We need a machine that fills and closes pouch cells under vacuum. The buyers are battery research groups who build a few experimental cells a day in an argon glovebox and now do it with a syringe and a hand sealer. The operator puts in one open pouch and shuts the machine. It then doses the electrolyte under vacuum and heat-seals the mouth without help. We expect to build 60 a year. We're a laboratory machine builder working mostly in metal, with no moulds or casting patterns, and one fitter assembles each machine with hand tools.

Pouches go up to 150 wide, 100 high and 12 mm thick, and down to 50 wide and 80 high. Doses run from 0.3 to 100 ml (0.12 kg) and should repeat within 1%. Vacuum goes to 95 kPa below atmosphere. The seal must be at least 5 mm wide, made at 50 to 250 °C with 686 N. Nothing may drip on the sealing area, and people want to watch the mouth during the whole cycle. Everything is worked with thick gloves, and the liquid corrodes ordinary steel.

It stands on the glovebox floor: at most 700 wide, 600 deep when shut and 900 high, with another 350 mm free in front for loading. Loose hoses may hang outside the width. Keep it under 75 kg. The box gives us 230 V through an IEC C14 lead (1.2 kW at most), a KF16 vacuum line, argon at 0.5 to 0.8 MPa and a 6 mm exhaust hose. With the machine open, nothing inside may move under power. After a stop or a power cut it must let go of the pouch and be possible to open.

**Design reasoning**

## What the vacuum and the seal ask for

- **Vacuum.** 0.095 MPa presses on every wall. On a door sealed along 203 x 241 mm that is 203 x 241 x 0.095 = 4.6 kN.
- **Seal.** 686 N on a 150 mm pouch and a 6 mm land is 686 / 900 = 0.76 MPa, if the foils take all of it.
- **Dose.** The range is 1 to 333, so the pump needs an adjustable stroke as well as a turn count.
- **Dripping.** The line to the pouch must stay shut against 95 kPa of suction.

## Choosing the layout

| Question | Taken | Rejected |
|---|---|---|
| Chamber | Box welded from 15 mm plate | 1.5 mm sheet over the 266 mm span: 0.75 x 0.095 x 266² / 1.5² = 2,240 MPa. A solid block, 296 x 288 x 178, weighs 41 kg before milling |
| Dosing | Piston pump into a cup, then a roller pump into the pouch | Piston pump straight into the pouch: its bubbles go into the cell; in a cup they rise out first. Roller pump alone: the dose drifts as its tube wears |
| Dies | Rear one moves, front one stands | Two moving dies need a second cylinder where the door opens |
| Die drive | Air cylinder outside the vacuum | Inside, its leaks spoil the vacuum and it sits beside 250 °C dies |
| Opening the mouth | A suction cup on each foil | Needle alone: the foils lie together, and a 4 mm needle can land on their edge |

One 15 mm upright is both the larger part of the cabinet's front and the chamber's rear wall. Die shafts, rod gland, plugs and needle lift all locate on it, and the chamber slides over the sealer from the front. As a strip, the chamber roof sees 0.75 x 0.095 x 266² / 15² = 22 MPa. The 10 mm toughened pane, on cords 201 mm apart, sees 29 MPa by the same rule.

## Metering 0.3 to 100 ml

A 14 mm ceramic piston turns and strokes in a lapped liner, and a flat on it opens inlet and outlet in turn, so there are no valves to stick. The spindle drives it 18 mm off the axis. Swivelling the head by 0 to 20° sets the stroke: 2 x 18 x sin 20° = 12.3 mm, or 1.9 ml a turn. The largest dose takes 53 turns, 13 s at 250 r/min. A 0.3 ml dose is one turn at about 3°.

Allowing 100 N on the piston, the torque is 100 x 0.018 x sin 20° = 0.62 N m; the motor is rated at 2.

The cup holds 320 ml and breathes through its own port, so it never sees the vacuum. The roller pump squeezes a 5 x 3 mm tube to 1.7 mm, less than its two 1 mm walls, and so shuts the line when it stops. Its motor's 0.4 N m gives 22 N at the rollers' outer edge, 18.3 mm out. The needle's tip valve opens at 110 kPa, above what vacuum alone can pull. A catcher on the rear carrier passes under the raised needle ahead of the hot die.

## Pressing a straight seal with hot dies

The 50 mm cylinder gives 1,963 mm² x 0.5 MPa = 982 N at the supply's lower end; a 40 mm one would give 628 N there, less than the seal needs. Two return springs take 196 N when shut, which leaves 786 N, and the regulator turns down what is over. The shafts tie the front carrier to the upright, so the force stays within sealer and upright: 491 N on each M6 shaft screw is 24 MPa.

Brass spreads the heat. Each die has a 300 W cartridge and stands on four ceramic spacers. Screws at x ±94 put the force right behind the end pads at ±95, so the share that the shims carry hardly bows the dies. Shims on the pads set a 0.2 mm gap. The foils' share does bow them: 686 N over 150 mm would bend each die by about 0.04 mm, while the gap squeezes two 0.113 mm foils by only 0.026 mm, so a deeper die or a crowned land has to be worked out. The rear carrier, warmed by 95 K, grows 0.19 mm a side at its bushings; they float 0.6 mm.

With the cylinder vented, the springs push the open dies apart with 122 N. Vacuum on the 16 mm rod pulls it in with 201 x 0.095 = 19 N, leaving 103 N for seal friction.

## Loading with gloves

The door folds down on friction hinges (6 N m against its 3.7 N m) and lies on the floor of the box. The shelf drops 41 mm and the fixture slides out like a drawer. Two V-guides centre the pouch. Back inside, a PTFE funnel under the dies leads the mouth between the suction cups and keeps hands off the lands. Thumb screws, wing screws and a knob serve the daily settings; a new pouch height also needs a spanner, for the stop rod's nut.

The needle's 16 mm guided cylinder is rated at 82 N. The vacuum on its 8 mm stem is only 5 N. Once vented, the cylinder would let the needle sink, so a spring under the needle's arm pushes up with 12 N, against those 5 N and another 5 N of weight.

## Pieces and how they're made

At 60 a year everything starts from stock; nothing needs its own mould.

| Pieces | Material | Process and what it asks |
|---|---|---|
| Base, upright, gussets, door, window frame | 6061, anodised | Laser-cut, then milled or drilled |
| Chamber plates | 6061, powder-coated | Laser-cut, welded; rear rim faced afterwards |
| Fixture, manifold, cylinder spacer, cup holder | 6061, anodised | Milled; fixture foot and strap laser-cut |
| Heat shield | 5052 | Laser-cut, folded |
| Cabinet, covers, trays, guard | 304, 1.5 mm | Laser-cut; all but the flat covers folded, with inside bends of 2 mm |
| Electrical plate | Galvanised steel | Laser-cut, folded |
| Carriers | 304 | Milled |
| Pump frame, latch, needle arm | 304 | Laser-cut, machined where they locate |
| Spindle, knob, stays | 304 | Turned |
| Cup, lid, pump head, needle stem, push rod | 316 | Turned; head milled |
| Drive pin | 420 | Hardened, ground |
| Dies | Brass C360, nickel-plated | Milled; land and pads ground in one plane |
| Glands, mouth guide, catcher | PTFE | Turned or milled |
| Pouch guides, feed housing, rollers | Acetal | Milled or turned |
| Latch sleeve, shelf bush | Phosphor bronze | Turned |
| Feed rotor; feed cover | 6061; acrylic | Turned; milled |
| Lead duct; return and needle springs | 304 | Sawn from tube; coiled |
| Valve board | FR4 | Circuit board |

Bought: motors, cylinders, ceramic pair, needle, suction cups, shafts, bushings, heaters, pane, hinges, valves, controls, plugs and seals.

## Wires and hoses through a vacuum wall

Each die has two M12 plugs at sealed feedthroughs in the upright, so it unplugs and comes out whole. The rear die's leads hang in loops that swing with it. Vacuum, exhaust and mains leave through the rear cover.

The stop button drops a contactor that cuts heaters, motors and valves. The dump valve then vents the die cylinder, a normally open valve vents the chamber, and the three-way suction valve opens the cups to the chamber; a two-way one would shut, and the cups could hold the foils until their line leaked. When the door opens, a safety relay on its switch vents the cylinders and cuts the valves and the roller pump, which could otherwise push electrolyte out at the hands.

## Assembly and service

1. Upright, gussets and feet go on the base, then shafts, cylinder and both dies. A bar clamp holds the front die against the springs' 122 N while its shaft screws start.
2. The chamber, with fixture and door fitted, slides over the sealer and is screwed from behind.
3. Needle lift, feed pump, gas parts and electrics follow.
4. The shell drops over shoulder screws and slides 8 mm forward.
5. Cup, metering pump, hoses and covers come last.

For washing, the pump's guard, end cap and port fittings come off, the drive pin's set screw is slackened and the pin pushed out, and piston and liner draw out to the front.

## Check against the brief

| Target | Verdict |
|---|---|
| 700 x 600 x 900 mm, shut | Met: 588 wide over breaker and filter, 520 deep over bumpers and vacuum port, about 770 high over the hose arch |
| 350 mm free in front | Met: the open door reaches 286 mm past the base |
| Under 75 kg | Met: the pieces add up to about 68 kg, over the 65 kg mass budget but under 75; weigh the first one |
| Pouches 50 to 150 wide, 80 to 100 high, 12 thick | Width and height met: 40 to 154 and 72 to 104. Thickness open: the V takes 12, but the mouth's funnel narrows to a slot 8 wide at 30 mm below the seal's middle; ask the buyers whether their pouches are flat from there up, or else widen the slot |
| 0.3 to 100 ml | Met: 53 turns of 1.9 ml, down to one turn at about 3° |
| Dose within 1% | Not shown: at 0.3 ml, 1% is 0.003 ml, while liquid stays on the cup's wall and the feed tube alone holds 0.9 ml; how to empty the line, or leave it equally full, has to be worked out, then tested |
| 95 kPa vacuum | Walls met: 22 MPa, or 67 at a hole, against about 80 for 6061 beside a weld, and 29 in the pane against the usual 50 for toughened glass; leak rate to be tested |
| Seal 5 mm wide | Met: 6 mm |
| 50 to 250 °C | To be tested |
| 686 N | Not shown: 1,963 mm² x 0.5 MPa - 196 N = 786 N at the supply's lower end, which leaves 100 N for seal friction and the regulator's pressure drop, and 0.05 MPa of drop alone takes 98 N; the shims' share misses the foils too. Measure all three on the first one; if the force falls short, the cylinder must grow to 63 mm, and the needle lift beside it must make room |
| No drips | To be tested |
| Mouth in view | Missed: heat shield, front carrier and mouth guide hide it; the window shows only the pouch below them. A camera with its own lamp must look down between the dies through a sight glass in the chamber's roof; its view past needle, catcher and leads has to be tried |
| Thick gloves | To be tested; the stop rod's M5 nut and, for washing, the pump's guard screws, end cap, port fittings and drive pin's set screw need tools, and must get hand grips if gloves can't manage them |
| Corrosive liquid | To be tested: its path is 316, ceramic and PTFE with EPDM seals, and the ball bushings and their circlips, which drops can reach, are stainless |
| Supplies | Met: C14 inlet, KF16 port, 6 mm exhaust union, regulator for 0.1 to 0.85 MPa |
| 1.2 kW | Met: 600 W heaters and 150 W supply |
| One fitter, hand tools | Open: clinch nuts and studs need a press, so the sheets must reach the fitter with them in |
| Nothing inside moves when open | Met for dies, needle lift, suction cups and roller pump; the metering pump can still run, but it lies outside the chamber and only fills the cup. The dies stay hot, though, so hands aren't safe yet: guards must close every gap through which a gloved finger reaches the dies, and how hot they get outside has to be measured. The model below has neither these guards nor the camera, and both hold up its release |
| Lets go after a stop | To be tested: 103 N left for friction until the chamber vents; without current, the suction valve opens the cups to the chamber, so they let go of the foils; a lowered needle has 23 N of spring against 10 N of vacuum and weight |

Trade-offs I accept:

- The dies meet 8 mm in front of the needle's line, because only one moves, so the sealed mouth leans forward.
- The roller pump moves at most 0.78 ml a turn. At 30 r/min, 100 ml takes over 4 minutes.
- Backfill lifts the door's upper left corner by an estimated 2 mm. The door seal is squeezed 4 mm so that it can follow.
- The hot PTFE mouth guide may sag by an estimated 1.9 mm toward the V-guides, which are drawn 9 mm below it.

design.py (build123d, millimetres) builds the pieces and their assembly, and ends with product, the parts list, where each made piece names the folder of its shop programs. Its other words: bodies: what moves as one, the first standing still; joins: how the copies of a body hold; joints: a tree, each at 0 in the pose drawn; after: joints that move first; holds_by: the pair that keeps a setting, or hand, or load; stops: copies that meet at the end of a range; loops: pins that close a linkage; springs: their two ends; cables: drawn only; order: each copy with the way it comes from, and how far; show: about six seconds of the product at work; comes_out: pulls right out; yearly: how many are made in a year; spec: the ratings, loads, sizes and flows of such a product; drives: what moves each axis; tools: tool points with their payload. Part 1 of 6:

FILE: design.py
"""Vacuum electrolyte filler and heat sealer for pouch cells.

A ceramic piston pump meters the dose into a cup, two suction cups open the pouch in the vacuum chamber,
a roller pump passes the dose into it through a lifting needle, and two hot dies close it.
"""
import math

from build123d import *


LEFT, RIGHT, FRONT, BACK, DOWN, UP = (-1, 0, 0), (1, 0, 0), (0, -1, 0), (0, 1, 0), (0, 0, -1), (0, 0, 1)
SIDES = (-1, 1)
CUT = Mode.SUBTRACT

# Screw threads to ISO 261: pitch, clearance hole, counterbore across and deep; shank of a clinch nut
PITCH = {3: 0.5, 4: 0.7, 5: 0.8, 6: 1, 8: 1.25}
CLEAR = {3: 3.4, 4: 4.5, 5: 5.5, 6: 6.6}
COUNTERBORE = {3: (6, 3.5), 4: (7.5, 4.5), 5: (9.5, 5.5), 6: (11, 6.5)}
CLINCH_HOLE = {3: 4.2, 4: 5.4, 5: 6.4}
LEAD_IN, PRESS, PIN_PRESS = 0.5, 0.03, 0.02

# Base and cabinet; these pieces share one datum, on the table under the cabinet's front left corner
WIDTH, DEPTH, APRON, HEIGHT = 530, 290, 180, 430
FOOT_H, PLATE, BASE_BEVEL = 15, 15, 1.5
DECK = FOOT_H + PLATE
ROOF = DECK + HEIGHT
SHEET, BEND_R, FLANGE = 1.5, 2, 22
FOLD = SHEET + BEND_R
FEET = [(x, y) for x in (30, WIDTH - 30) for y in (25 - APRON, DEPTH - 30)]
UPRIGHT_X, LEDGE = (38, 362), 16
UPRIGHT_SCREWS = [(x, PLATE / 2) for x in (80, 160, 240, 320)]
GUSSET_X, GUSSET_T = (44, 354), 10
GUSSET_FEET_Y, GUSSET_SCREWS_Z = (45, 105), (47, 335)
SHELL_SCREWS = [(x, y) for x in (14, WIDTH - 14) for y in (60, 145, 230)]
SHOULDER, SHOULDER_HEAD, SHELL_SLIDE = (5.5, 1.6), (8.5, 2.4), 8  # DIN 923 M4; the shell drops over the heads and slides forward
REAR_SCREWS_X = (120, WIDTH / 2, WIDTH - 120)
REAR_SCREWS = [(x, z) for x in (13, WIDTH - 13) for z in (75, 245, 415)] + [(x, ROOF - FLANGE / 2) for x in REAR_SCREWS_X]
REAR_FOOT_SCREWS = [(x, FOOT_H + PLATE / 2) for x in REAR_SCREWS_X]
ROOF_SCREW_AT, ROOF_BRACKET_W = (275, 0, 447), 24
ROOF_REBATE = 3  # the roof lies on the upright
PANEL_SCREWS = [(UPRIGHT_X[1] + LEDGE / 2, z) for z in (51, 245, 439)]
STRIP_SCREWS = [(UPRIGHT_X[0] - 7, z) for z in (47, 439)]
STRIP_BAR = (13, 6, 410)
PANEL_SIDE_SCREWS = [(14, z) for z in (90, 400)]
SIDE_COVER, SIDE_COVER_AT = (208, 230), (0, 160, 200)
ROOF_COVER, ROOF_COVER_AT = (162, 178), (381, 146, ROOF)
COVER_LAP, COVER_INSET = 14, 6
BREAKER_AT, BREAKER_NOSE, BREAKER_RAIL_X, BREAKER_STUDS = (0, 141, 390), (36, 45), 64, 49
BUTTON_HOLE, STOP_AT, RESET_AT = 22.3, (479, 0, 410), (403, 0, 410)  # IEC 60947-5-1 mounting hole
SCREEN, SCREEN_BODY, SCREEN_SCREWS, SCREEN_AT = (132, 95), (108, 72), (120, 84), (443, 0, 332)
FILTER_AT, FILTER_SCREWS = (WIDTH, 38, 195), [(62, 183), (62, 207)]
GAS_UNION_AT, ROOF_UNION_AT, ROOF_GROMMET_AT = (WIDTH, 45, 283), (225, 70, ROOF), (185, 268, ROOF)
ROOF_CABLES = {6: (5, 0), 4: (-3, 6), 3: (-3, -6)}  # each diameter's place in the roof grommet
REAR = DEPTH + SHEET
INLET_AT, FAN_AT, SUPPLY_UNION_AT, CUP_VENT_AT = (200, REAR, 75), (95, REAR, 385), (130, REAR, 50), (110, REAR, 320)
INLET_SCREWS, FAN_SCREWS = 40, 50

# Chamber and door
CHAMBER_X, CHAMBER_Z = 198, 184
CHAMBER_W, CHAMBER_H, CHAMBER_D = 296, 288, 178
WALL_D = CHAMBER_D - PLATE
CHAMBER_TOP, CHAMBER_FLOOR = CHAMBER_Z + CHAMBER_H / 2, CHAMBER_Z - CHAMBER_H / 2 + PLATE
RIM_X, RIM_Z = CHAMBER_W / 2 - 4.5, CHAMBER_H / 2 - 4.5
RIM_SIDE_Z, RIM_TOP_X, RIM_DOWEL_Z = (-104, 0, 104), (-102, 0, 102), -52
BACK_SEAL = (CHAMBER_W - 21, CHAMBER_H - 21, 6)  # centre line: width, height, corner
DOOR_W, DOOR_H, DOOR_T, FRAME_T = 250, 278, 12, 10
WINDOW_W, WINDOW_H, WINDOW_R, WINDOW_BEVEL = 192, 230, 15, 3
PANE, PANE_R, PANE_SEAT = (210, 248, 10), 12, 6.2
PANE_SEAL = (WINDOW_W + 9, WINDOW_H + 9, WINDOW_R + 4.5)
DOOR_SEAL, DOOR_SEAL_W, DOOR_SEAL_H, DOOR_GROOVE = (WINDOW_W + 11, WINDOW_H + 11, WINDOW_R + 5.5), 6, 12, 8
DOOR_GRIP, DOOR_GRIP_Z, DOOR_GRIP_RELIEF, DOOR_STRAP_X = (12, 38), 59, 4, 33  # finger recess in the right edge, and earth strap below
WINDOW_SCREWS = [(i * 115, k * 132) for i in (-1, 0, 1) for k in (-1, 0, 1) if i or k]
HINGE_X, HINGE_W, HINGE_SCREW_X, HINGE_SCREW_AT, HINGE_LEAF, HINGE_OUT = 63, 40, 11, 13, 4, 5.5
HINGE_Y, HINGE_Z = -CHAMBER_D - HINGE_OUT, CHAMBER_Z - CHAMBER_H / 2
BUMPER_D, BUMPER_H, BUMPER_X, BUMPER_Z = 8, 2.2, 100, 133  # two clear dots, on which the open door lies on the table
DOOR_SWING = round(90 + math.degrees(math.asin((HINGE_Z + HINGE_OUT - DOOR_T - FRAME_T - BUMPER_H) / (CHAMBER_H / 2 + BUMPER_Z))), 1)
LATCH_X, LATCH_LIP, LATCH_T, LATCH_BAR, LATCH_BORE, LATCH_SWING = 137, 5, 6, 10, 10, 135
LATCH_HANDLE, LATCH_LEAN = 65, 12  # leans away from the door, for a finger
LATCH_PIN_D, LATCH_PIN_SEAT, LATCH_PIN_R = 5, 9, 24
LATCH_PIN_ANGLE = math.degrees(math.asin((LATCH_BAR + LATCH_PIN_D) / 2 / LATCH_PIN_R))
LATCH_POCKET, LATCH_SPRING_GAP = (6, 32), 1
SWITCH_X, SWITCH_Z, SWITCH_SCREWS, MAGNET_X = 131, 96, 10, 119
DUCT, DUCT_R, DUCT_L, DUCT_Z, DUCT_SCREWS_Y = 15, 2.5, 120, 319, (-25, -95)
DUCT_X = CHAMBER_X + CHAMBER_W / 2 + DUCT / 2

# Sealer
SEAL_Z, SEAL_W, DIE_OPENING = 237, 6, 20
DIE_L, DIE_H, DIE_D, DIE_LAND, HEATER_D, HEATER_Y = 200, 30, 22, 3, 10, 9.5
HEATER_MOUTH = (11, 5)  # the bore's ends are stepped, for drill and heater to start in
DIE_PAD, DIE_GAP, SHIM_POCKET = 10, 0.2, (7, 2)  # a shim between the pads at each end sets the gap: 0.2 for two foils of 0.113, 0.15 for two of 0.088
SHIM_X, DIE_TRAVEL = (DIE_L - DIE_PAD) / 2, DIE_OPENING - DIE_GAP
DIE_SCREWS = [(i * (SHIM_X - 1), k * 9.5) for i in SIDES for k in SIDES]  # the force enters behind the pads, so the dies don't bow
DIE_SCREW_HOLE, DIE_SENSOR_X, DIE_EARTH_X = (5, 8), 35, 60  # hole and counterbore are wide, for the die's growth
BREAK_T, CARRIER_T, REAR_CARRIER_T, CARRIER_H, SHAFT_X = 8, 16, 19, 36, 114
FRONT_CARRIER_W, REAR_CARRIER_W = 2 * SHAFT_X + 18, 2 * SHAFT_X + 28
REAR_CARRIER_Y = -35  # its front face
REAR_DIE_Y = REAR_CARRIER_Y - BREAK_T
FRONT_DIE_Y = REAR_DIE_Y - 2 * DIE_D - DIE_OPENING
FRONT_CARRIER_Y = FRONT_DIE_Y - BREAK_T
SHAFT_D, SHAFT_SEAT, SHAFT_PILOT, SHAFT_THREAD = 10, 4, 8, 14
SHAFT_L = SHAFT_PILOT + SHAFT_SEAT - FRONT_CARRIER_Y
BUSHING_D, BUSHING_L, BUSHING_FLOAT = 19, 29, 0.6  # LM10 bushing
BUSHING_Y = REAR_CARRIER_Y - (BUSHING_L - REAR_CARRIER_T) / 2
SPRING_WIRE, SPRING_D, SPRING_COILS, SPRING_FREE, SPRING_L = 1.8, 14.2, 26, 108, BUSHING_Y - FRONT_CARRIER_Y  # each 61 N when open and 98 N when shut
SHIELD_T, SHIELD_GAP, SHIELD_SCREW_X = 2, 8, 92
SHIELD_Z, SHIELD_LEAN = (-17, 20, 68), 20  # its foot, bend and top from the seal's height
CATCHER, CATCHER_WELL, CATCHER_LEAD, CATCHER_SCREW_X = (24, 50, 6), (20, 26, 4.5), 2, 7  # its nose runs ahead of the rear die's land
CYLINDER_SIDE, CYLINDER_L, CYLINDER_SCREWS, CYLINDER_SUNK, ROD_END = 65.5, 70, 46.5, 5, 7  # ISO 21287, bore 50 and stroke 25
SPACER_L, CYLINDER_PORTS_Y = 27, (8, 62)
PUSH_ROD_L = PLATE + SPACER_L - ROD_END - REAR_CARRIER_Y - REAR_CARRIER_T
GLAND_SEAT, GLAND_RECESS, ROD_RINGS, ROD_OUTER_RING, ROD_GROOVE = 28, 3, (2, 9), 5.5, 2.65
MAINS_THROUGHS, SENSOR_THROUGHS = ([(x, PLATE, 290) for x in pair] for pair in ((156, 124), (92, 188)))  # for the rear and the front die
THROUGH_THREAD, THROUGH_HEAD, THROUGH_SPIGOT, PLUG_THREAD, PLUG_L = 16, 6, 10, 9, 26  # M12 connectors to IEC 61076-2

# Pouch fixture; its foot is a drawer that comes out over the door's sill
POST, POST_Y, POST_SCREWS_X = (42, 8, 135), -131, 12
FIXTURE_FOOT, FOOT_Z, FOOT_BAR, FOOT_LEG = (168, 150, 8), 70, 42, 16
RUNNER, RUNNER_Y, RUNNER_LAP, RUNNER_LIP_L, RUNNER_PLAY, RUNNER_SCREWS = (20, 152, 31), -80, 8, 108, 0.3, (14.5, 40)
RUNNER_X = FIXTURE_FOOT[0] / 2 - RUNNER_LAP
DRAWER_SCREW, DRAWER_OUT = (80, -143), 115  # the screw clamps the drawer to its runner
SHELF, SHELF_Z, SHELF_NOTCH, STRAP, STRAP_SCREWS_X = (156, 73, 12), 152, 6, (86, 8, 12), 34
SHELF_Y = POST_Y + POST[1] / 2 - SHELF_NOTCH
SHELF_CHANNEL, NUT_GROOVE, STOP_ROD_X, STOP_ROD_Y, STOP_ROD_L = 2, (7.2, 5), 24, -119, 100
SHELF_ROD_D, SHELF_ROD_L, SHELF_ROD_Y, SHELF_ROD_SEAT, SHELF_ROD_THREAD = 10, 128, -117.5, 3, 13  # behind the post
BUSH_BORE, BUSH_SEAT, BUSH_D, BUSH_L = 10.03, 14, 16, 40
POUCH_W, POUCH_WIDTHS = 104, (40, 154)
GUIDE_X, GUIDE_Y, GUIDE_H, GUIDE_SCREW = (-19, 4), (-31, 12), 16, (-11, -21.5)
GUIDE_HORN, GUIDE_V, TAB_SLIT_W, TAB_SLIT_Z = 32, 6, 3, 5
MOUTH_W, MOUTH_Y, MOUTH_T, MOUTH_H, MOUTH_SLOT, MOUTH_FUNNEL = 220, (-54, 26), 5, 16, (162, 8), 4
MOUTH_SCREWS_X, MOUTH_SCREWS_Y = (42, 102), -44  # the outer pair holds the ends flat under the hot dies
MOUTH_SLEEVE, MOUTH_WASHER = (4.3, 7, MOUTH_T), (4.3, 16, 1)  # the screws tighten on steel sleeves, and the PTFE lies on wide washers
MOUTH_FLOAT, MOUTH_PLAY = (1.5, 0.5), 0.6  # each sleeve's slot lets the plate grow and shrink by so much
MOUTH_STEP = (7, 1)  # the rear carrier runs over it as the dies close
SUCTION_CUP, SUCTION_STROKE, SUCTION_NOSE, SUCTION_L = (8, 5), 8, 15, 40  # either cup can cross the slot to a shut mouth
DRIP_TRAY, DRIP_TRAY_Y = (148, 130, 11), -73

# Needle lift
NEEDLE_X, NEEDLE_Y, NEEDLE_TRAVEL = 203, -77, 40
ARM_W, ARM_T, ARM_Z, ARM_NOSE = 17, 10, 382, 11
STEM_D, STEM_BORE, STEM_L, STEM_THREAD = 8, 2, 104, 23
NEEDLE_D, NEEDLE_L, NEEDLE_BODY, NEEDLE_STUD, POPPET_H, POPPET_LIFT = 4, 45, 14, 6, 5, 0.8
STEM_IN_HOLDER, STEM_NOSE, SPIGOT_D, SPIGOT_L = 20, 2.5, 3.5, 8
STEM_TOP = ARM_Z + ARM_T + STEM_IN_HOLDER
NEEDLE_TIP = STEM_TOP - STEM_L - NEEDLE_L
GLAND_SCREWS_X, GLAND_FLANGE, STEM_RINGS, STEM_OUTER_RING, STEM_GROOVE = 13, 4, (-12, -3), -8.5, 2
LIFT_X, LIFT_BODY, LIFT_PLATE, LIFT_GAP = 263.5, (64, 33, 73), 8, 5  # between the die cylinder and a chamber screw
LIFT_Z = ARM_Z - LIFT_PLATE - LIFT_GAP - NEEDLE_TRAVEL
LIFT_SCREWS, ARM_SCREWS_X = [(i * 13, z) for i in SIDES for z in (-12, -61)], 12
# The needle's spring stands on the cylinder spacer, about a rod in the arm; 1 mm wire, 40 coils, 165 long when free: 12 N with the needle up and 23 N with it down
NEEDLE_SPRING_AT, NEEDLE_SPRING, NEEDLE_SPRING_SEAT, NEEDLE_ROD_L = (221.5, PLATE + LIFT_BODY[1] / 2, ARM_Z), (8.5, 10.5), (11.5, 4), 80
NEEDLE_SPRING_L = ARM_Z - SEAL_Z - CYLINDER_SIDE / 2 + NEEDLE_SPRING_SEAT[1]

# Feed pump
FEED_AT, FEED_BODY_R, FEED_LEFT, FEED_DEPTH, FEED_FLOOR, FEED_COVER_T = (319, 0, 410), 25, -35, 24, 8, 6
TRACK_R, TUBE_D, TUBE_Y, TUBE_END = 20, 5, -13.5, -39
TUBE_R, TUBE_STOP_D = TRACK_R - TUBE_D / 2, 9
ROLLER_D, ROLLER_L, ROLLER_R, ROLLER_ANGLES = 10, 10, 13.3, (60, 180, 300)
ROTOR_Y, ROTOR_T, ROTOR_SCREW_Y = -19, 4.7, -28
FEED_SCREWS = [(-25, -8), (-25, 8)]
NEMA17, NEMA17_PILOT = 31, 22  # NEMA 17 flange

# Cup
CUP_AT, CUP_D, CUP_BORE, CUP_H, CUP_CONE, CUP_NECK = (201, -25, ROOF + 10), 106, 82, 91, 26, (30, 20)
LID_D, LID_T, LID_SCREWS_X, LID_GROOVE = 110, 10, 47, (-5.65, -2.5)
LID_CORD, LID_SQUEEZE = 2.5, 0.3
LID_Z = CUP_AT[2] + CUP_H + LID_T
LID_GAS_PORT, LID_PLUG = (-17, 11), (9, -19)
HOLDER_SCREWS_X, HOLDER_CLAMP_Z, HOLDER_CLAMP_WAY = 36, -11, (-math.sqrt(0.5), -math.sqrt(0.5), 0)

# Metering pump; its pieces are measured from the swivel axis
PUMP_X, PUMP_Y, PUMP_DECK, PUMP_PLATE, AXIS_H = 87, 146, 483, 10, 36
PUMP_Z = PUMP_DECK + AXIS_H
PUMP_TRAY, PUMP_TRAY_AT = (132, 274, 15), (90, 149, ROOF)
PUMP_BASE_W, PUMP_BASE_Y = 116, (-112, 135)
PUMP_SCREWS = [(i * 50, y) for i in SIDES for y in (-104, 127)]
PUMP_SPACER_H = PUMP_DECK - PUMP_PLATE - ROOF - SHEET
MOTOR_WALL, MOTOR_WALL_Y, WALL_FEET_X, GUARD_SCREWS_X = (86, 12, 80), 26, 12, 29
NEMA23, NEMA23_PILOT = 47.14, 38.1  # NEMA 23 flange
MOTOR_Y = MOTOR_WALL_Y + MOTOR_WALL[1]
WALL_MID_Y = MOTOR_WALL_Y + MOTOR_WALL[1] / 2
CHEEK_T, CHEEK_L, CHEEK_SCREWS_Z, CHEEK_FOOT_Y = 6, 92, (11, 43), 75
GUARD_FRONT, GUARD_EAVE, GUARD_RIDGE_Y, GUARD_HEM = -23, 63, 17, 12
SWIVEL, SWIVEL_RANGE, SWIVEL_R = 8, 20, 104
KNOB_R, KNOB_ANGLE, INDEX_R, INDEX_ANGLE, TICK_STEP = 84, -26, 110, -19, 2
CRANK_R, RACE_D, PISTON_D, PISTON_TIP, PISTON_FLAT, PISTON_CAP = 18, 14, 14, 73, (21, 2.5), (-6, 14)
PISTON_PLAY, PISTON_SEAL = 0.004, (19, 3)  # piston and liner are lapped as a pair
BALL_BORE, DRIVE_PIN_PLAY, DRIVE_PIN_Z, DRIVE_PIN_GROOVE = 4, 0.03, (-7, 23), (3.4, 3.15)  # ISO 12240-1 bore
RACE_SEAT, DRIFT_D, KEY_HOLE_D, KEY_HOLE_Z = RACE_D - 0.01, 5, 10, -1  # the race's seat is M7
SPINDLE_SCREW_Y, SENSOR_X, SENSOR_SCREWS_Z, SENSOR_LEAD_X = 22.5, 30, 10, 35.5
HEAD_W, HEAD_TOP, HEAD_Y, PORT_Y, LINER_Y, LINER_FLANGE = 42, 20, (-36, -90), -63, (-24, -82), 6
NOSE_D, NOSE_LIP, NOSE_BORE = 28, (0.2, 1.5), 16.5  # the lip's two faces from the liner's end; the piston's cap passes its bore
PORT_THREAD, PORT_SEAT, PORT_CORD, PORT_GAP = 8, (7.6, 9.5), 1.5, 1.15  # the seat's diameter, and its floor from the axis
PORT_NOSE = HEAD_W / 2 - PORT_THREAD - PORT_SEAT[1] - PORT_GAP
HEAD_SCREWS = [(i * 13, y) for i in SIDES for y in (-45, -78)]

# Gas and vacuum
MANIFOLD_AT, MANIFOLD, MANIFOLD_BORE_Y = (112, PLATE, 110), (112, 30, 36), 16
VALVE_PITCH, VALVE_L, VALVE_SOCKET = 36, 64, 12  # a valve sweeps 34.1 as it is screwed in
MANIFOLD_VALVES_X, MANIFOLD_RELIEF_X, MANIFOLD_SCREWS = (-VALVE_PITCH, 0, VALVE_PITCH), 20, [(-43, 12.5), (43, -12.5)]
VACUUM_PORT_AT, VENT_PORT_AT = ((MANIFOLD_AT[0] + i * VALVE_PITCH, REAR, MANIFOLD_AT[2]) for i in SIDES)
RELIEF_EXHAUST_AT, SUCTION_VALVE_AT = (MANIFOLD_AT[0] + MANIFOLD_RELIEF_X, REAR, 185), (VACUUM_PORT_AT[0], PLATE, 207)
ISLAND_AT, ISLAND_SCREWS_X, REGULATOR_AT, REGULATOR_SCREWS_X = (125, 165, DECK), 26, (60, 215, DECK), 20
DUMP_AT, DUMP_HOLES = (430, 140, DECK), [(-15, -8), (15, 8)]

# Electrics
BOARD_PLATE_X, BOARD_PLATE_Y, BOARD_PLATE_TOP, BOARD_PLATE_T = (170, 505), 192, 420, 2
BOARD_PLATE_FEET = [(x, 172) for x in (200, 338, 475)]
RAIL_X, RAIL_L, RAIL_Z, RAIL_H, RAIL_SCREWS_X = 338, 324, (355, 200), 7.5, (-145, 0, 145)
GROMMETS = [(x, 285) for x in (230, 350, 440, 476)]
BOARD, BOARD_AT, BOARD_HOLES, STANDOFF_L = (110, 56), (330, 80), (101, 47), 10
BOARD_SUPPLY, BOARD_CONTROL, BOARD_VALVES = (40, 23), (10, 23), [(32 - 14 * n, -23) for n in range(6)]  # its sockets
STAYS = [(x, BOARD_PLATE_TOP - 10) for x in (250, 355)]
STAY_L, STAY_STUD, STAY_THREAD = BOARD_PLATE_Y - BOARD_PLATE_T - PLATE, 9, 11
EARTH_AT, UPRIGHT_EARTH_AT, CHAMBER_EARTH_AT = (245, 240, DECK), (300, PLATE, 70), (147, PLATE, CHAMBER_Z + RIM_Z)
# Earth studs in the sheets: the inner face, the way that the stud points, and the way that its lug lies
EARTH_STUDS = {"Shell-1": ((13, 185, DECK + SHEET), UP, BACK), "Rear cover-1": ((235, DEPTH, 60), FRONT, UP), "Control panel-1": ((WIDTH - 2 * SHEET, 14, 245), LEFT, DOWN)}
# Rail devices: middle in x, rail, width, height, depth
DEVICES = {"PLC": (254, 0, 150, 90, 75), "Thermocouple module": (355, 0, 50, 90, 75), "Power supply": (442, 0, 105, 90, 55),
           "Terminals": (208, 1, 60, 50, 48), "Contactor": (270, 1, 45, 78, 74), "Relay 1": (314, 1, 22.5, 90, 75),
           "Relay 2": (342, 1, 22.5, 90, 75), "Pump driver": (394, 1, 34, 118, 76), "Feed driver": (442, 1, 34, 118, 76),
           "Safety relay": (480, 1, 22.5, 90, 75)}


# ---------------------------------------------------------------- features

def facing(at, way):
    """The place whose z points along way."""
    return Plane(at, z_dir=way).location


def shifted(at, x=0, y=0, z=0):
    return (at[0] + x, at[1] + y, at[2] + z)


def along(at, way, length):
    return tuple(a + w * length for a, w in zip(at, way))


def corners(width, height):
    return [(i * width / 2, k * height / 2) for i in SIDES for k in SIDES]


def on_y(points, y, about=(0, 0, 0)):
    return [(about[0] + x, y, about[2] + z) for x, z in points]


def on_z(points, z, about=(0, 0, 0)):
    return [(about[0] + x, about[1] + y, z) for x, y in points]


def fanned(radius, angle):
    """A point of a fan about the origin; the angle counts from -y toward +x."""
    return (radius * math.sin(math.radians(angle)), -radius * math.cos(math.radians(angle)))


def both(size):
    return (-size / 2, size / 2)


def block(x, y, z, mode=Mode.ADD):
    """A box between the limits x, y and z."""
    with Locations(tuple(sum(limits) / 2 for limits in (x, y, z))):
        Box(*(abs(b - a) for a, b in (x, y, z)), mode=mode)


def bosses(places, way, d, length, mode=Mode.ADD):
    with Locations(*[facing(at, way) for at in places]):
        Cylinder(d / 2, length, align=(Align.CENTER, Align.CENTER, Align.MIN), mode=mode)


def holes(places, way, d, depth):
    bosses(places, way, d, depth, CUT)


def turned(profile, places=((0, 0, 0),), way=UP, mode=Mode.ADD):
    """Revolves a closed profile of (diameter, height) at each place."""
    with BuildPart() as body:
        with BuildSketch(Plane.XZ):
            Polygon(*[(d / 2, z) for d, z in profile], align=None)
        revolve(axis=Axis.Z)
    with Locations(*[facing(at, way) for at in places]):
        add(body.part, mode=mode)


def point_of(d):
    """The length of a 118 degree drill's point."""
    return d / 2 / math.tan(math.radians(59))


def drilled(places, way, d, depth):
    turned([(0, 0), (d, 0), (d, depth), (0, depth + point_of(d))], places, way, CUT)


def blind_thread(d, depth, pitch=None):
    """The profile of a tapped hole from its mouth to the point of its tap drill."""
    pitch = pitch or PITCH[d]
    core, bottom = d - pitch, depth + 1.5 * pitch + 0.5
    return [(d, 0), (d, depth), (core, depth), (core, bottom), (0, bottom + point_of(core))]


def tapped(places, way, d, depth):
    turned([(0, 0), *blind_thread(d, depth)], places, way, CUT)


def counterbored(places, way, screw, through):
    d, depth = COUNTERBORE[screw]
    turned([(0, 0), (d, 0), (d, depth), (CLEAR[screw], depth), (CLEAR[screw], through), (0, through)], places, way, CUT)


def countersunk(places, way, screw, through):
    """For ISO 10642 heads."""
    head, d = 2.24 * screw, CLEAR[screw]
    turned([(0, 0), (head, 0), (d, (head - d) / 2), (d, through), (0, through)], places, way, CUT)


def seat(places, way, d, depth):
    """A bore with a lead-in at its mouth."""
    turned([(0, 0), (d + 2 * LEAD_IN, 0), (d, LEAD_IN), (d, depth), (0, depth)], places, way, CUT)


def hexagon(at, way, flats, length, mode=Mode.ADD):
    with BuildSketch(Plane(at, z_dir=way)) as section:
        RegularPolygon(flats / 2, 6, major_radius=False)
    extrude(section.sketch, length, dir=way, mode=mode)


def front_plane(y):
    """A sketch plane seen from the front: x to the right, z upward."""
    return Plane.XZ.offset(-y)


def pad(y, depth, width, height, radius, at=(0, 0), mode=Mode.ADD):
    """A rounded rectangle on the plane y, drawn toward the front by depth."""
    with BuildSketch(front_plane(y)) as outline:
        with Locations(at):
            RectangleRounded(width, height, radius)
    extrude(outline.sketch, depth, dir=FRONT, mode=mode)


def groove(y, depth, line, across, at=(0, 0)):
    """A seal's groove about its centre line."""
    width, height, radius = line
    with BuildSketch(front_plane(y)) as band:
        with Locations(at):
            RectangleRounded(width + across, height + across, radius + across / 2)
            RectangleRounded(width - across, height - across, radius - across / 2, mode=CUT)
    extrude(band.sketch, depth, dir=FRONT, mode=CUT)


def fold(start, end, leg, other, t=SHEET):
    """A square bend along the outer corner start to end, between legs that run along leg and other."""
    a, b, run = Vector(leg), Vector(other), Vector(end) - Vector(start)
    with BuildSketch(Plane(Vector(start) + (a + b) * (BEND_R + t), x_dir=-a, z_dir=a.cross(b))) as quarter:
        Circle(BEND_R + t)
        Circle(BEND_R, mode=CUT)
        Rectangle(BEND_R + t, BEND_R + t, align=(Align.MIN, Align.MIN), mode=Mode.INTERSECT)
    extrude(quarter.sketch, run.length, dir=run.normalized())


def earth_stud_hole(sheet):
    at, way, _ = EARTH_STUDS[sheet]
    holes([along(at, way, -SHEET)], way, 4, SHEET)


def cover_screws(size):
    return corners(size[0] - 2 * COVER_INSET, size[1] - 2 * COVER_INSET)


# Hole patterns that several pieces share
SIDE_COVER_SCREWS = [shifted(SIDE_COVER_AT, 0, u, v) for u, v in cover_screws(SIDE_COVER)]
ROOF_COVER_SCREWS = on_z(cover_screws(ROOF_COVER), ROOF, ROOF_COVER_AT)
CHAMBER_AT, SEALER_AT = (CHAMBER_X, 0, CHAMBER_Z), (CHAMBER_X, 0, SEAL_Z)
PUMP_AT, PUMP_AXIS_AT, LIFT_AT = (PUMP_X, PUMP_Y, PUMP_DECK), (PUMP_X, PUMP_Y, PUMP_Z), (LIFT_X, PLATE, LIFT_Z)
RIM_SCREWS = [(i * RIM_X, z) for i in SIDES for z in RIM_SIDE_Z] + [(x, k * RIM_Z) for k in SIDES for x in RIM_TOP_X]
RIM_DOWELS = [(i * RIM_X, RIM_DOWEL_Z) for i in SIDES]
SHAFTS = [(i * SHAFT_X, 0) for i in SIDES]
HINGE_SCREWS_X = [i * HINGE_X + k * HINGE_SCREW_X for i in SIDES for k in SIDES]
GUSSET_SCREWS = [(x, z) for x in GUSSET_X for z in GUSSET_SCREWS_Z]
GUSSET_FEET = [(x, y) for x in GUSSET_X for y in GUSSET_FEET_Y]
HOLDER_SCREWS = [(i * HOLDER_SCREWS_X, PLATE / 2 - CUP_AT[1]) for i in SIDES]
RAIL_SCREWS = [(RAIL_X + x, z) for z in RAIL_Z for x in RAIL_SCREWS_X]
BOARD_POSTS = [(BOARD_AT[0] + x, BOARD_AT[1] + z) for x, z in corners(*BOARD_HOLES)]
ISLAND_SCREWS = [(ISLAND_AT[0] + i * ISLAND_SCREWS_X, ISLAND_AT[1]) for i in SIDES]
REGULATOR_SCREWS = [(REGULATOR_AT[0] + i * REGULATOR_SCREWS_X, REGULATOR_AT[1]) for i in SIDES]
BREAKER_STUD_PLACES = [shifted(BREAKER_AT, y=i * BREAKER_STUDS) for i in SIDES]
ROLLERS = [(ROLLER_R * math.cos(math.radians(a)), ROLLER_R * math.sin(math.radians(a))) for a in ROLLER_ANGLES]
CHEEK_X = (MOTOR_WALL[0] + CHEEK_T) / 2
DUMP_SCREWS = [(DUMP_AT[0] + x, DUMP_AT[1] + y) for x, y in DUMP_HOLES]
LATCH_PINS = [(LATCH_X + x, z) for x, z in (fanned(LATCH_PIN_R, LATCH_LEAN + a) for a in (-LATCH_PIN_ANGLE, LATCH_SWING + LATCH_PIN_ANGLE))]
RUNNER_HOLES = [(i * (RUNNER_X + RUNNER_SCREWS[0]), RUNNER_Y + k * RUNNER_SCREWS[1]) for i in SIDES for k in SIDES]
MOUTH_HOLES = [(i * x, MOUTH_SCREWS_Y) for x in MOUTH_SCREWS_X for i in SIDES]
SHIELD_SCREWS = [(i * SHIELD_SCREW_X, 0) for i in SIDES]
CATCHER_AT = (NEEDLE_X, REAR_CARRIER_Y, SEAL_Z + CARRIER_H / 2)
CATCHER_SCREWS = [(i * CATCHER_SCREW_X, REAR_CARRIER_T / 2) for i in SIDES]
FEEDTHROUGHS = MAINS_THROUGHS + SENSOR_THROUGHS


# ---------------------------------------------------------------- frame and cabinet

def make_base():
    with BuildPart() as part:
        with BuildSketch(Plane.XY.offset(FOOT_H)) as outline:
            with Locations((0, -APRON)):
                Rectangle(WIDTH, APRON + DEPTH, align=(Align.MIN, Align.MIN))
            chamfer(outline.vertices().group_by(Axis.Y)[0], 12)
        extrude(amount=PLATE)
        chamfer(part.faces().sort_by(Axis.Z)[-1].edges(), BASE_BEVEL)
        holes(on_z(FEET, FOOT_H), UP, 6, PLATE)
        holes([(CHAMBER_X + x, HINGE_Y + HINGE_SCREW_AT, FOOT_H) for x in HINGE_SCREWS_X], UP, 9, PLATE)  # a key reaches the hinges' screws
        counterbored(on_z(UPRIGHT_SCREWS, FOOT_H), UP, 6, PLATE)
        counterbored(on_z(GUSSET_FEET, FOOT_H), UP, 5, PLATE)
        tapped(on_z(SHELL_SCREWS, DECK), DOWN, 4, 7)
        tapped(on_y(REAR_FOOT_SCREWS, DEPTH), FRONT, 4, 10)
        tapped(on_z(BOARD_PLATE_FEET, DECK), DOWN, 5, 9.5)
        tapped(on_z(ISLAND_SCREWS + REGULATOR_SCREWS + DUMP_SCREWS + [EARTH_AT[:2]], DECK), DOWN, 4, 10.5)
    return part.part


def make_upright():
    """The front wall of the cabinet and the rear wall of the chamber; screw holes within the seal are blind or have a bonded seal."""
    left, right = UPRIGHT_X
    with BuildPart() as part:
        block((left, right), (0, PLATE), (DECK, ROOF))
        block((right, right + LEDGE), (SHEET, PLATE), (DECK, ROOF - 5))  # ledge behind the control panel
        block((left, right), (PLATE - ROOF_REBATE, PLATE), (ROOF - SHEET, ROOF), CUT)
        slot = (CHAMBER_TOP, ARM_Z + ARM_T + 2)
        pad(PLATE, PLATE, ARM_W + 2, slot[1] - slot[0], 3, (NEEDLE_X, sum(slot) / 2), CUT)
        groove(2.3, 2.3, BACK_SEAL, 4, (CHAMBER_X, CHAMBER_Z))
        holes(on_y(RIM_SCREWS, 0, CHAMBER_AT) + [shifted(CHAMBER_EARTH_AT, y=-PLATE)], BACK, CLEAR[4], PLATE)
        seat(on_y(RIM_DOWELS, 0, CHAMBER_AT), BACK, 4.1, PLATE)
        counterbored(on_y(GUSSET_SCREWS, 0), BACK, 4, PLATE)
        counterbored([ROOF_SCREW_AT], BACK, 5, PLATE)
        seat(on_y(SHAFTS, 0, SEALER_AT), BACK, SHAFT_D, SHAFT_PILOT)  # H7
        holes(on_y(SHAFTS, 0, SEALER_AT), BACK, CLEAR[6], PLATE)
        holes([shifted(SEALER_AT, y=PLATE)], FRONT, 36, GLAND_RECESS)
        seat([shifted(SEALER_AT, y=PLATE - GLAND_RECESS)], FRONT, GLAND_SEAT, PLATE)
        tapped(on_y(corners(CYLINDER_SCREWS, CYLINDER_SCREWS), PLATE, SEALER_AT), FRONT, 6, 9.5)
        holes(FEEDTHROUGHS, FRONT, THROUGH_THREAD, PLATE)  # M16 x 1.5
        holes([SUCTION_VALVE_AT], FRONT, 10, PLATE)  # M10 x 1
        holes([MANIFOLD_AT], FRONT, 8, PLATE)
        tapped(on_y(MANIFOLD_SCREWS, PLATE, MANIFOLD_AT), FRONT, 4, 10.7)
        tapped(on_y(LIFT_SCREWS, PLATE, LIFT_AT), FRONT, 4, 8.5)
        tapped(on_y(STAYS, PLATE), FRONT, 6, STAY_STUD + 1)
        tapped([UPRIGHT_EARTH_AT], FRONT, 4, 8.5)
        seat([FEED_AT], BACK, NEMA17_PILOT, PLATE)
        counterbored(on_y(corners(NEMA17, NEMA17), 0, FEED_AT), BACK, 3, PLATE)
        tapped(on_y(FEED_SCREWS, 0, FEED_AT), BACK, 3, 10)
        holes([(DUCT_X, 0, DUCT_Z)], BACK, 8, PLATE)
        tapped(on_y(PANEL_SCREWS, SHEET), BACK, 3, 8)
        tapped(on_z(UPRIGHT_SCREWS, DECK), UP, 6, 13)
        tapped(on_z(HOLDER_SCREWS, ROOF, CUP_AT), DOWN, 5, 11.5)
    return part.part


def make_gusset():
    """Behind the upright."""
    top, notch = GUSSET_SCREWS_Z[1] + 10 - DECK, DUCT_Z - DECK
    with BuildPart() as part:
        with BuildSketch(Plane.YZ) as outline:
            Polygon((0, 0), (110, 0), (110, 25), (40, top), (0, top), align=None)
            with Locations((0, notch)):
                RectangleRounded(44, 14, 5, mode=CUT)
        extrude(amount=GUSSET_T / 2, both=True)
        tapped([(0, 0, z - DECK) for z in GUSSET_SCREWS_Z], BACK, 4, 11)
        tapped([(0, y - PLATE, 0) for y in GUSSET_FEET_Y], UP, 5, 12)
    return part.part


def make_shell():
    """Both sides and the roof in one sheet; the corner gaps are TIG-welded and dressed, and drawn open"""
    high, deep, across = (DECK + FOLD, ROOF - FOLD), (FOLD, DEPTH - FOLD), (FLANGE + 2, WIDTH - FLANGE - 2)
    with BuildPart() as part:
        block((FOLD, WIDTH - FOLD), (0, DEPTH), (ROOF - SHEET, ROOF))
        block((UPRIGHT_X[0] - 0.3, UPRIGHT_X[1] + 0.3), (0, PLATE - ROOF_REBATE + 0.3), (ROOF - SHEET, ROOF), CUT)
        block((across[0] - SHEET, across[1] + SHEET), (deep[1], DEPTH), (ROOF - SHEET, ROOF), CUT)
        fold((across[0], DEPTH, ROOF), (across[1], DEPTH, ROOF), FRONT, DOWN)  # stiffens the roof under the pump
        block(across, (DEPTH - SHEET, DEPTH), (ROOF - FLANGE, high[1]))
        for x, way, front in ((0, RIGHT, FOLD), (WIDTH, LEFT, 0)):
            inward = lambda a, b: (x + way[0] * a, x + way[0] * b)
            block(inward(0, SHEET), (front, deep[1]), high)
            fold((x, front, ROOF), (x, deep[1], ROOF), way, DOWN)
            fold((x, 30, DECK), (x, DEPTH - 30, DECK), way, UP)
            block(inward(FOLD, FLANGE), (30, DEPTH - 30), (DECK, DECK + SHEET))
            fold((x, DEPTH, high[0]), (x, DEPTH, high[1]), way, FRONT)
            block(inward(FOLD, FLANGE), (DEPTH - SHEET, DEPTH), high)
        fold((0, 0, high[0]), (0, 0, high[1]), RIGHT, BACK)
        block((FOLD, UPRIGHT_X[0] - 0.3), (0, SHEET), (DECK + 0.3, ROOF - SHEET - 0.3))
        with BuildSketch(Plane.YZ):
            with Locations(SIDE_COVER_AT[1:]):
                RectangleRounded(*(size - 2 * COVER_LAP for size in SIDE_COVER), 6)
            with Locations(BREAKER_AT[1:]):
                Rectangle(*(size + 1 for size in BREAKER_NOSE))
        extrude(amount=SHEET, mode=CUT)
        with BuildSketch(Plane.XY.offset(ROOF)):
            with Locations(ROOF_COVER_AT[:2]):
                RectangleRounded(*(size - 2 * COVER_LAP for size in ROOF_COVER), 6)
        extrude(amount=-SHEET, mode=CUT)
        holes(SIDE_COVER_SCREWS, RIGHT, CLINCH_HOLE[3], SHEET)
        holes(BREAKER_STUD_PLACES, RIGHT, 4, SHEET)
        holes(ROOF_COVER_SCREWS, DOWN, CLINCH_HOLE[3], SHEET)
        holes(on_z(PUMP_SCREWS, ROOF, PUMP_AT), DOWN, CLINCH_HOLE[4], SHEET)
        holes([ROOF_UNION_AT], DOWN, 12.5, SHEET)
        holes([ROOF_GROMMET_AT], DOWN, 28, SHEET)
        with BuildSketch(Plane.XY.offset(DECK)):  # keyholes
            with Locations(*SHELL_SCREWS):
                SlotCenterPoint((0, -SHELL_SLIDE / 2), (0, 0), SHOULDER[0] + 0.5)
            with Locations(*[(x, y - SHELL_SLIDE) for x, y in SHELL_SCREWS]):
                Circle(SHOULDER_HEAD[0] / 2 + 0.5)
        extrude(amount=SHEET, mode=CUT)
        holes(on_y(REAR_SCREWS, DEPTH), FRONT, CLINCH_HOLE[4], SHEET)
        holes([(WIDTH, y, z) for y, z in PANEL_SIDE_SCREWS], LEFT, CLEAR[4], SHEET)
        holes([(WIDTH, y, z) for y, z in FILTER_SCREWS], LEFT, CLINCH_HOLE[4], SHEET)
        holes([GAS_UNION_AT], LEFT, 12.5, SHEET)
        holes(on_y(STRIP_SCREWS, 0), BACK, CLEAR[3], SHEET)
        earth_stud_hole("Shell-1")
    return part.part


def make_strip_bar():
    """Stiffens the free edge of the shell's front strip, beside the upright. Origin: its lower screw."""
    width, thick, length = STRIP_BAR
    span = STRIP_SCREWS[1][1] - STRIP_SCREWS[0][1]
    with BuildPart() as part:
        pad(thick, thick, width, length, 2, (0, span / 2))
        holes([(0, 0, z) for z in (0, span)], BACK, 3, thick)
    return part.part


def make_roof_bracket():
    """Welded under the roof."""
    wide, down = both(ROOF_BRACKET_W), ROOF - SHEET - ROOF_SCREW_AT[2]
    with BuildPart() as part:
        block(wide, (FOLD, FLANGE), (-SHEET, 0))
        fold((wide[0], 0, 0), (wide[1], 0, 0), BACK, DOWN)
        block(wide, (0, SHEET), (-FLANGE, -FOLD))
        holes([(0, 0, -down)], BACK, CLINCH_HOLE[5], SHEET)
    return part.part


def make_control_panel():
    right, high = WIDTH - SHEET, (DECK + 0.3, ROOF - SHEET - 0.3)
    folded = (high[0], ROOF - FOLD)
    with BuildPart() as part:
        block((UPRIGHT_X[1] + 0.3, right - FOLD), (0, SHEET), high)
        fold((right, 0, folded[0]), (right, 0, folded[1]), LEFT, BACK)
        block((right - SHEET, right), (FOLD, 24), folded)
        pad(SHEET, SHEET, SCREEN_BODY[0] + 1, SCREEN_BODY[1] + 1, 2, SCREEN_AT[::2], CUT)
        holes(on_y(corners(*SCREEN_SCREWS), 0, SCREEN_AT) + on_y(PANEL_SCREWS, 0), BACK, CLEAR[3], SHEET)
        holes([STOP_AT, RESET_AT], BACK, BUTTON_HOLE, SHEET)
        holes([(right, y, z) for y, z in PANEL_SIDE_SCREWS], LEFT, CLINCH_HOLE[4], SHEET)
        earth_stud_hole("Control panel-1")
    return part.part


def make_rear_cover():
    """With fan grille, air inlet slots and the service ports."""
    with BuildPart() as part:
        with BuildSketch(front_plane(REAR)):
            with Locations((WIDTH / 2, (FOOT_H + ROOF) / 2)):
                RectangleRounded(WIDTH - 4, ROOF - FOOT_H - 2, 3)
            with Locations(FAN_AT[::2]), GridLocations(0, 7, 1, 6):
                SlotOverall(44, 4, mode=CUT)
            with Locations((430, 80)), GridLocations(52, 8, 2, 6):
                SlotOverall(44, 4, mode=CUT)
            with Locations(INLET_AT[::2]):
                RectangleRounded(28, 32, 2, mode=CUT)  # IEC 60320 C14 with fuse drawer
        extrude(amount=SHEET)
        holes(on_y(REAR_SCREWS + REAR_FOOT_SCREWS, REAR) + on_y(corners(FAN_SCREWS, FAN_SCREWS), REAR, FAN_AT), FRONT, CLEAR[4], SHEET)
        holes([shifted(INLET_AT, i * INLET_SCREWS / 2) for i in SIDES], FRONT, CLINCH_HOLE[3], SHEET)
        holes([shifted(SUPPLY_UNION_AT, z=14)], FRONT, CLINCH_HOLE[4], SHEET)
        holes([VACUUM_PORT_AT], FRONT, 20.5, SHEET)
        holes([VENT_PORT_AT, RELIEF_EXHAUST_AT], FRONT, 14.5, SHEET)
        holes([CUP_VENT_AT], FRONT, 12.5, SHEET)
        earth_stud_hole("Rear cover-1")
    return part.part


def cover(size):
    with BuildPart() as part:
        with BuildSketch():
            RectangleRounded(*size, 3)
        extrude(amount=SHEET)
        holes(on_z(cover_screws(size), 0), UP, CLEAR[3], SHEET)
    return part.part


def make_side_cover():
    return cover(SIDE_COVER)


def make_roof_cover():
    return cover(ROOF_COVER)


def make_breaker_bracket():
    """A hat that holds the breaker's rail off the left wall."""
    top, half, high = BREAKER_RAIL_X + RAIL_H, 36, both(40)
    with BuildPart() as part:
        block((top - SHEET, top), (FOLD - half, half - FOLD), high)
        for i in SIDES:
            y, foot = i * half, i * (half - SHEET)
            fold((top, y, high[0]), (top, y, high[1]), LEFT, (0, -i, 0))
            block((FOLD, top - FOLD), (foot, y), high)
            fold((0, foot, high[0]), (0, foot, high[1]), RIGHT, (0, i, 0))
            block((0, SHEET), (foot + i * FOLD, i * (BREAKER_STUDS + 8)), high)
        holes([(0, i * BREAKER_STUDS, 0) for i in SIDES], RIGHT, 5, SHEET)
        holes([(top, i * 14, 0) for i in SIDES], LEFT, CLINCH_HOLE[4], SHEET)
    return part.part


def make_electrical_plate():
    t, y, (left, right) = BOARD_PLATE_T, BOARD_PLATE_Y, BOARD_PLATE_X
    bend = t + BEND_R
    high = (DECK + 10, BOARD_PLATE_TOP)
    with BuildPart() as part:
        block((left + bend, right - bend), (y - t, y), (DECK + bend, BOARD_PLATE_TOP))
        fold((left + bend, y, DECK), (right - bend, y, DECK), FRONT, UP, t)
        block((left + bend, right - bend), (y - 30, y - bend), (DECK, DECK + t))
        for x, way in ((left, RIGHT), (right, LEFT)):
            fold((x, y, high[0]), (x, y, high[1]), way, FRONT, t)
            block((x, x + way[0] * t), (y - 25, y - bend), high)
        holes(on_z(BOARD_PLATE_FEET, DECK), UP, CLEAR[5], t)
        holes(on_y(RAIL_SCREWS, y), FRONT, CLINCH_HOLE[4], t)
        holes(on_y(BOARD_POSTS, y), FRONT, CLINCH_HOLE[3], t)
        holes(on_y(GROMMETS, y), FRONT, 28, t)
        holes(on_y(STAYS, y), FRONT, CLEAR[5], t)
    return part.part


def stud(d, length, pitch, z=0):
    """A male thread that runs down from a shoulder at z, from the axis at its tip to its relief."""
    root = d - 1.3 * pitch
    return [(0, z - length), (d - 1.5 * pitch, z - length), (d, z - length + 0.75 * pitch), (d, z - 2 * pitch), (root, z - 2 * pitch), (root, z)]


STAY = [*stud(6, STAY_STUD, 1), (10, 0), (10, STAY_L - 0.5), (9, STAY_L), *[(d, STAY_L - z) for d, z in blind_thread(5, STAY_THREAD)]]


def make_stay():
    """Holds the top of the electrical plate off the upright."""
    with BuildPart() as part:
        turned(STAY)
        holes([(0, -5, STAY_L - 30)], BACK, 4, 10)
    return part.part


def make_valve_board():
    """Fuse, lamps and flyback diodes of the six valves."""
    with BuildPart() as part:
        with BuildSketch():
            Rectangle(*BOARD)
        extrude(amount=1.6)
        holes(on_z(corners(*BOARD_HOLES), 0), UP, 3.2, 1.6)
    return part.part


def make_gas_manifold():
    """One long bore joins the chamber to three valves, the relief valve, the transmitter and the suction valve's third port."""
    length, deep, high = MANIFOLD
    with BuildPart() as part:
        block(both(length), (0, deep), both(high))
        mouth = [(length / 2, MANIFOLD_BORE_Y, 0)]
        drilled(mouth, LEFT, 12.5, length / 2 + VALVE_PITCH + 6)
        holes(mouth, LEFT, 14, 13)  # M14 x 1.5
        holes([(0, 0, 0)], BACK, 8, MANIFOLD_BORE_Y)
        turned([(11, 0), (16.6, 0), (16.6, 1.5), (11, 1.5)], way=BACK, mode=CUT)
        holes([(x, deep, 0) for x in MANIFOLD_VALVES_X], FRONT, 10, deep - MANIFOLD_BORE_Y)  # M10 x 1
        holes([(MANIFOLD_VALVES_X[0], MANIFOLD_BORE_Y, high / 2)], DOWN, 5, high / 2)  # M5
        turned([(0, 0), (10, 0), (10, 9.5), (9, 9.5), (9, high / 2), (0, high / 2)], [(MANIFOLD_RELIEF_X, MANIFOLD_BORE_Y, high / 2)], DOWN, CUT)  # M10 x 1
        counterbored(on_y(MANIFOLD_SCREWS, deep), FRONT, 4, deep)
    return part.part

# ---------------------------------------------------------------- chamber and door

def make_chamber_front():
    """Origin: the middle of the face that the door shuts on."""
    with BuildPart() as part:
        block(both(CHAMBER_W), (0, PLATE), both(CHAMBER_H))
        pad(PLATE, PLATE, WINDOW_W, WINDOW_H, WINDOW_R, mode=CUT)
        groove(DOOR_GROOVE, DOOR_GROOVE, DOOR_SEAL, DOOR_SEAL_W + 1)
        tapped([(LATCH_X, 0, 0)], BACK, 5, 9)
        drilled(on_y(LATCH_PINS, 0), BACK, LATCH_PIN_D - PIN_PRESS, LATCH_PIN_SEAT)
        tapped([(SWITCH_X, 0, SWITCH_Z + k * SWITCH_SCREWS) for k in SIDES], BACK, 3, 7)
        tapped([(x, HINGE_Y + HINGE_SCREW_AT + CHAMBER_D, -CHAMBER_H / 2) for x in [*HINGE_SCREWS_X, DOOR_STRAP_X]], UP, 4, 9.5)
    return part.part


def make_chamber_side():
    """Origin: the middle of the rear edge; the outer face is +x."""
    x = RIM_X - (CHAMBER_W - PLATE) / 2
    with BuildPart() as part:
        block(both(PLATE), (-WALL_D, 0), both(CHAMBER_H - 2 * PLATE))
        tapped([(x, 0, z) for z in RIM_SIDE_Z], FRONT, 4, 11.5)
        drilled([(x, 0, k * RIM_DOWEL_Z) for k in SIDES], FRONT, 4 - PIN_PRESS, 10)
    return part.part


def make_chamber_roof():
    """Origin: the middle of the rear upper edge."""
    gland = (NEEDLE_X - CHAMBER_X, NEEDLE_Y, 0)
    with BuildPart() as part:
        block(both(CHAMBER_W), (-WALL_D, 0), (-PLATE, 0))
        tapped([(x, 0, RIM_Z - CHAMBER_H / 2) for x in (*RIM_TOP_X, CHAMBER_EARTH_AT[0] - CHAMBER_X)], FRONT, 4, 11.5)
        seat([gland], DOWN, 18, PLATE)
        tapped([shifted(gland, i * GLAND_SCREWS_X) for i in SIDES], DOWN, 3, 7.5)
        tapped([(CHAMBER_W / 2, y, DUCT_Z - CHAMBER_TOP) for y in DUCT_SCREWS_Y], LEFT, 3, 8)
    return part.part


def make_chamber_floor():
    """Origin: the middle of the rear upper edge."""
    with BuildPart() as part:
        block(both(CHAMBER_W), (-WALL_D, 0), (-PLATE, 0))
        tapped([(x, 0, CHAMBER_H / 2 - RIM_Z - PLATE) for x in RIM_TOP_X], FRONT, 4, 11.5)
        tapped(on_z(RUNNER_HOLES, 0), DOWN, 4, 10.5)
    return part.part


def door_grip(y, depth):
    """A finger hooks behind the window frame here."""
    pad(y, depth, 2 * DOOR_GRIP[0], DOOR_GRIP[1], 5, (DOOR_W / 2, DOOR_GRIP_Z), CUT)


def make_door():
    """Origin: the middle of the sealing face."""
    hinge = HINGE_Z - CHAMBER_Z
    with BuildPart() as part:
        pad(0, DOOR_T, DOOR_W, DOOR_H, 2)
        pad(0, DOOR_T, WINDOW_W, WINDOW_H, WINDOW_R, mode=CUT)
        pad(PANE_SEAT - DOOR_T, PANE_SEAT, PANE[0] + 1, PANE[1] + 1, PANE_R, mode=CUT)
        groove(PANE_SEAT + 1.7 - DOOR_T, 1.7, PANE_SEAL, 3.4)
        pad(-LATCH_LIP, DOOR_T, 2 * LATCH_POCKET[0], LATCH_POCKET[1], 3, (DOOR_W / 2, 0), CUT)  # pocket for the latch's cam
        door_grip(0, DOOR_T)
        for i in SIDES:
            pad(0, HINGE_LEAF, HINGE_W + 7, 20, 3, (i * HINGE_X, hinge + 9.5), CUT)
        holes(on_y(WINDOW_SCREWS, 0), FRONT, 4, DOOR_T)
        holes([(x, -HINGE_LEAF, hinge + HINGE_SCREW_AT) for x in HINGE_SCREWS_X], FRONT, 4, DOOR_T)
        holes([(MAGNET_X, -DOOR_T, SWITCH_Z)], BACK, 6.1, 3.1)
        tapped([(-DOOR_STRAP_X, -DOOR_T / 2, -DOOR_H / 2)], UP, 4, 8)
    return part.part


def make_window_frame():
    """Origin: the middle of the face that lies on the door."""
    recess = PANE[2] + 0.4 - PANE_SEAT
    with BuildPart() as part:
        pad(0, FRAME_T, DOOR_W, DOOR_H, 2)
        pad(0, FRAME_T, WINDOW_W, WINDOW_H, WINDOW_R, mode=CUT)
        chamfer(part.faces().sort_by(Axis.Y)[0].inner_wires()[0].edges(), WINDOW_BEVEL)
        pad(0, recess, PANE[0] + 1, PANE[1] + 1, PANE_R, mode=CUT)
        groove(-recess, 1.7, PANE_SEAL, 3.4)
        door_grip(0, DOOR_GRIP_RELIEF)
        counterbored(on_y(WINDOW_SCREWS, -FRAME_T), BACK, 4, FRAME_T)
    return part.part


LATCH_HUB_R, LATCH_CAM_R, LATCH_CAM_X, LATCH_CAM_Y, LATCH_RAMP, LATCH_RAMP_ANGLE = 11, 17, -8, (-10, 15), 3, 10
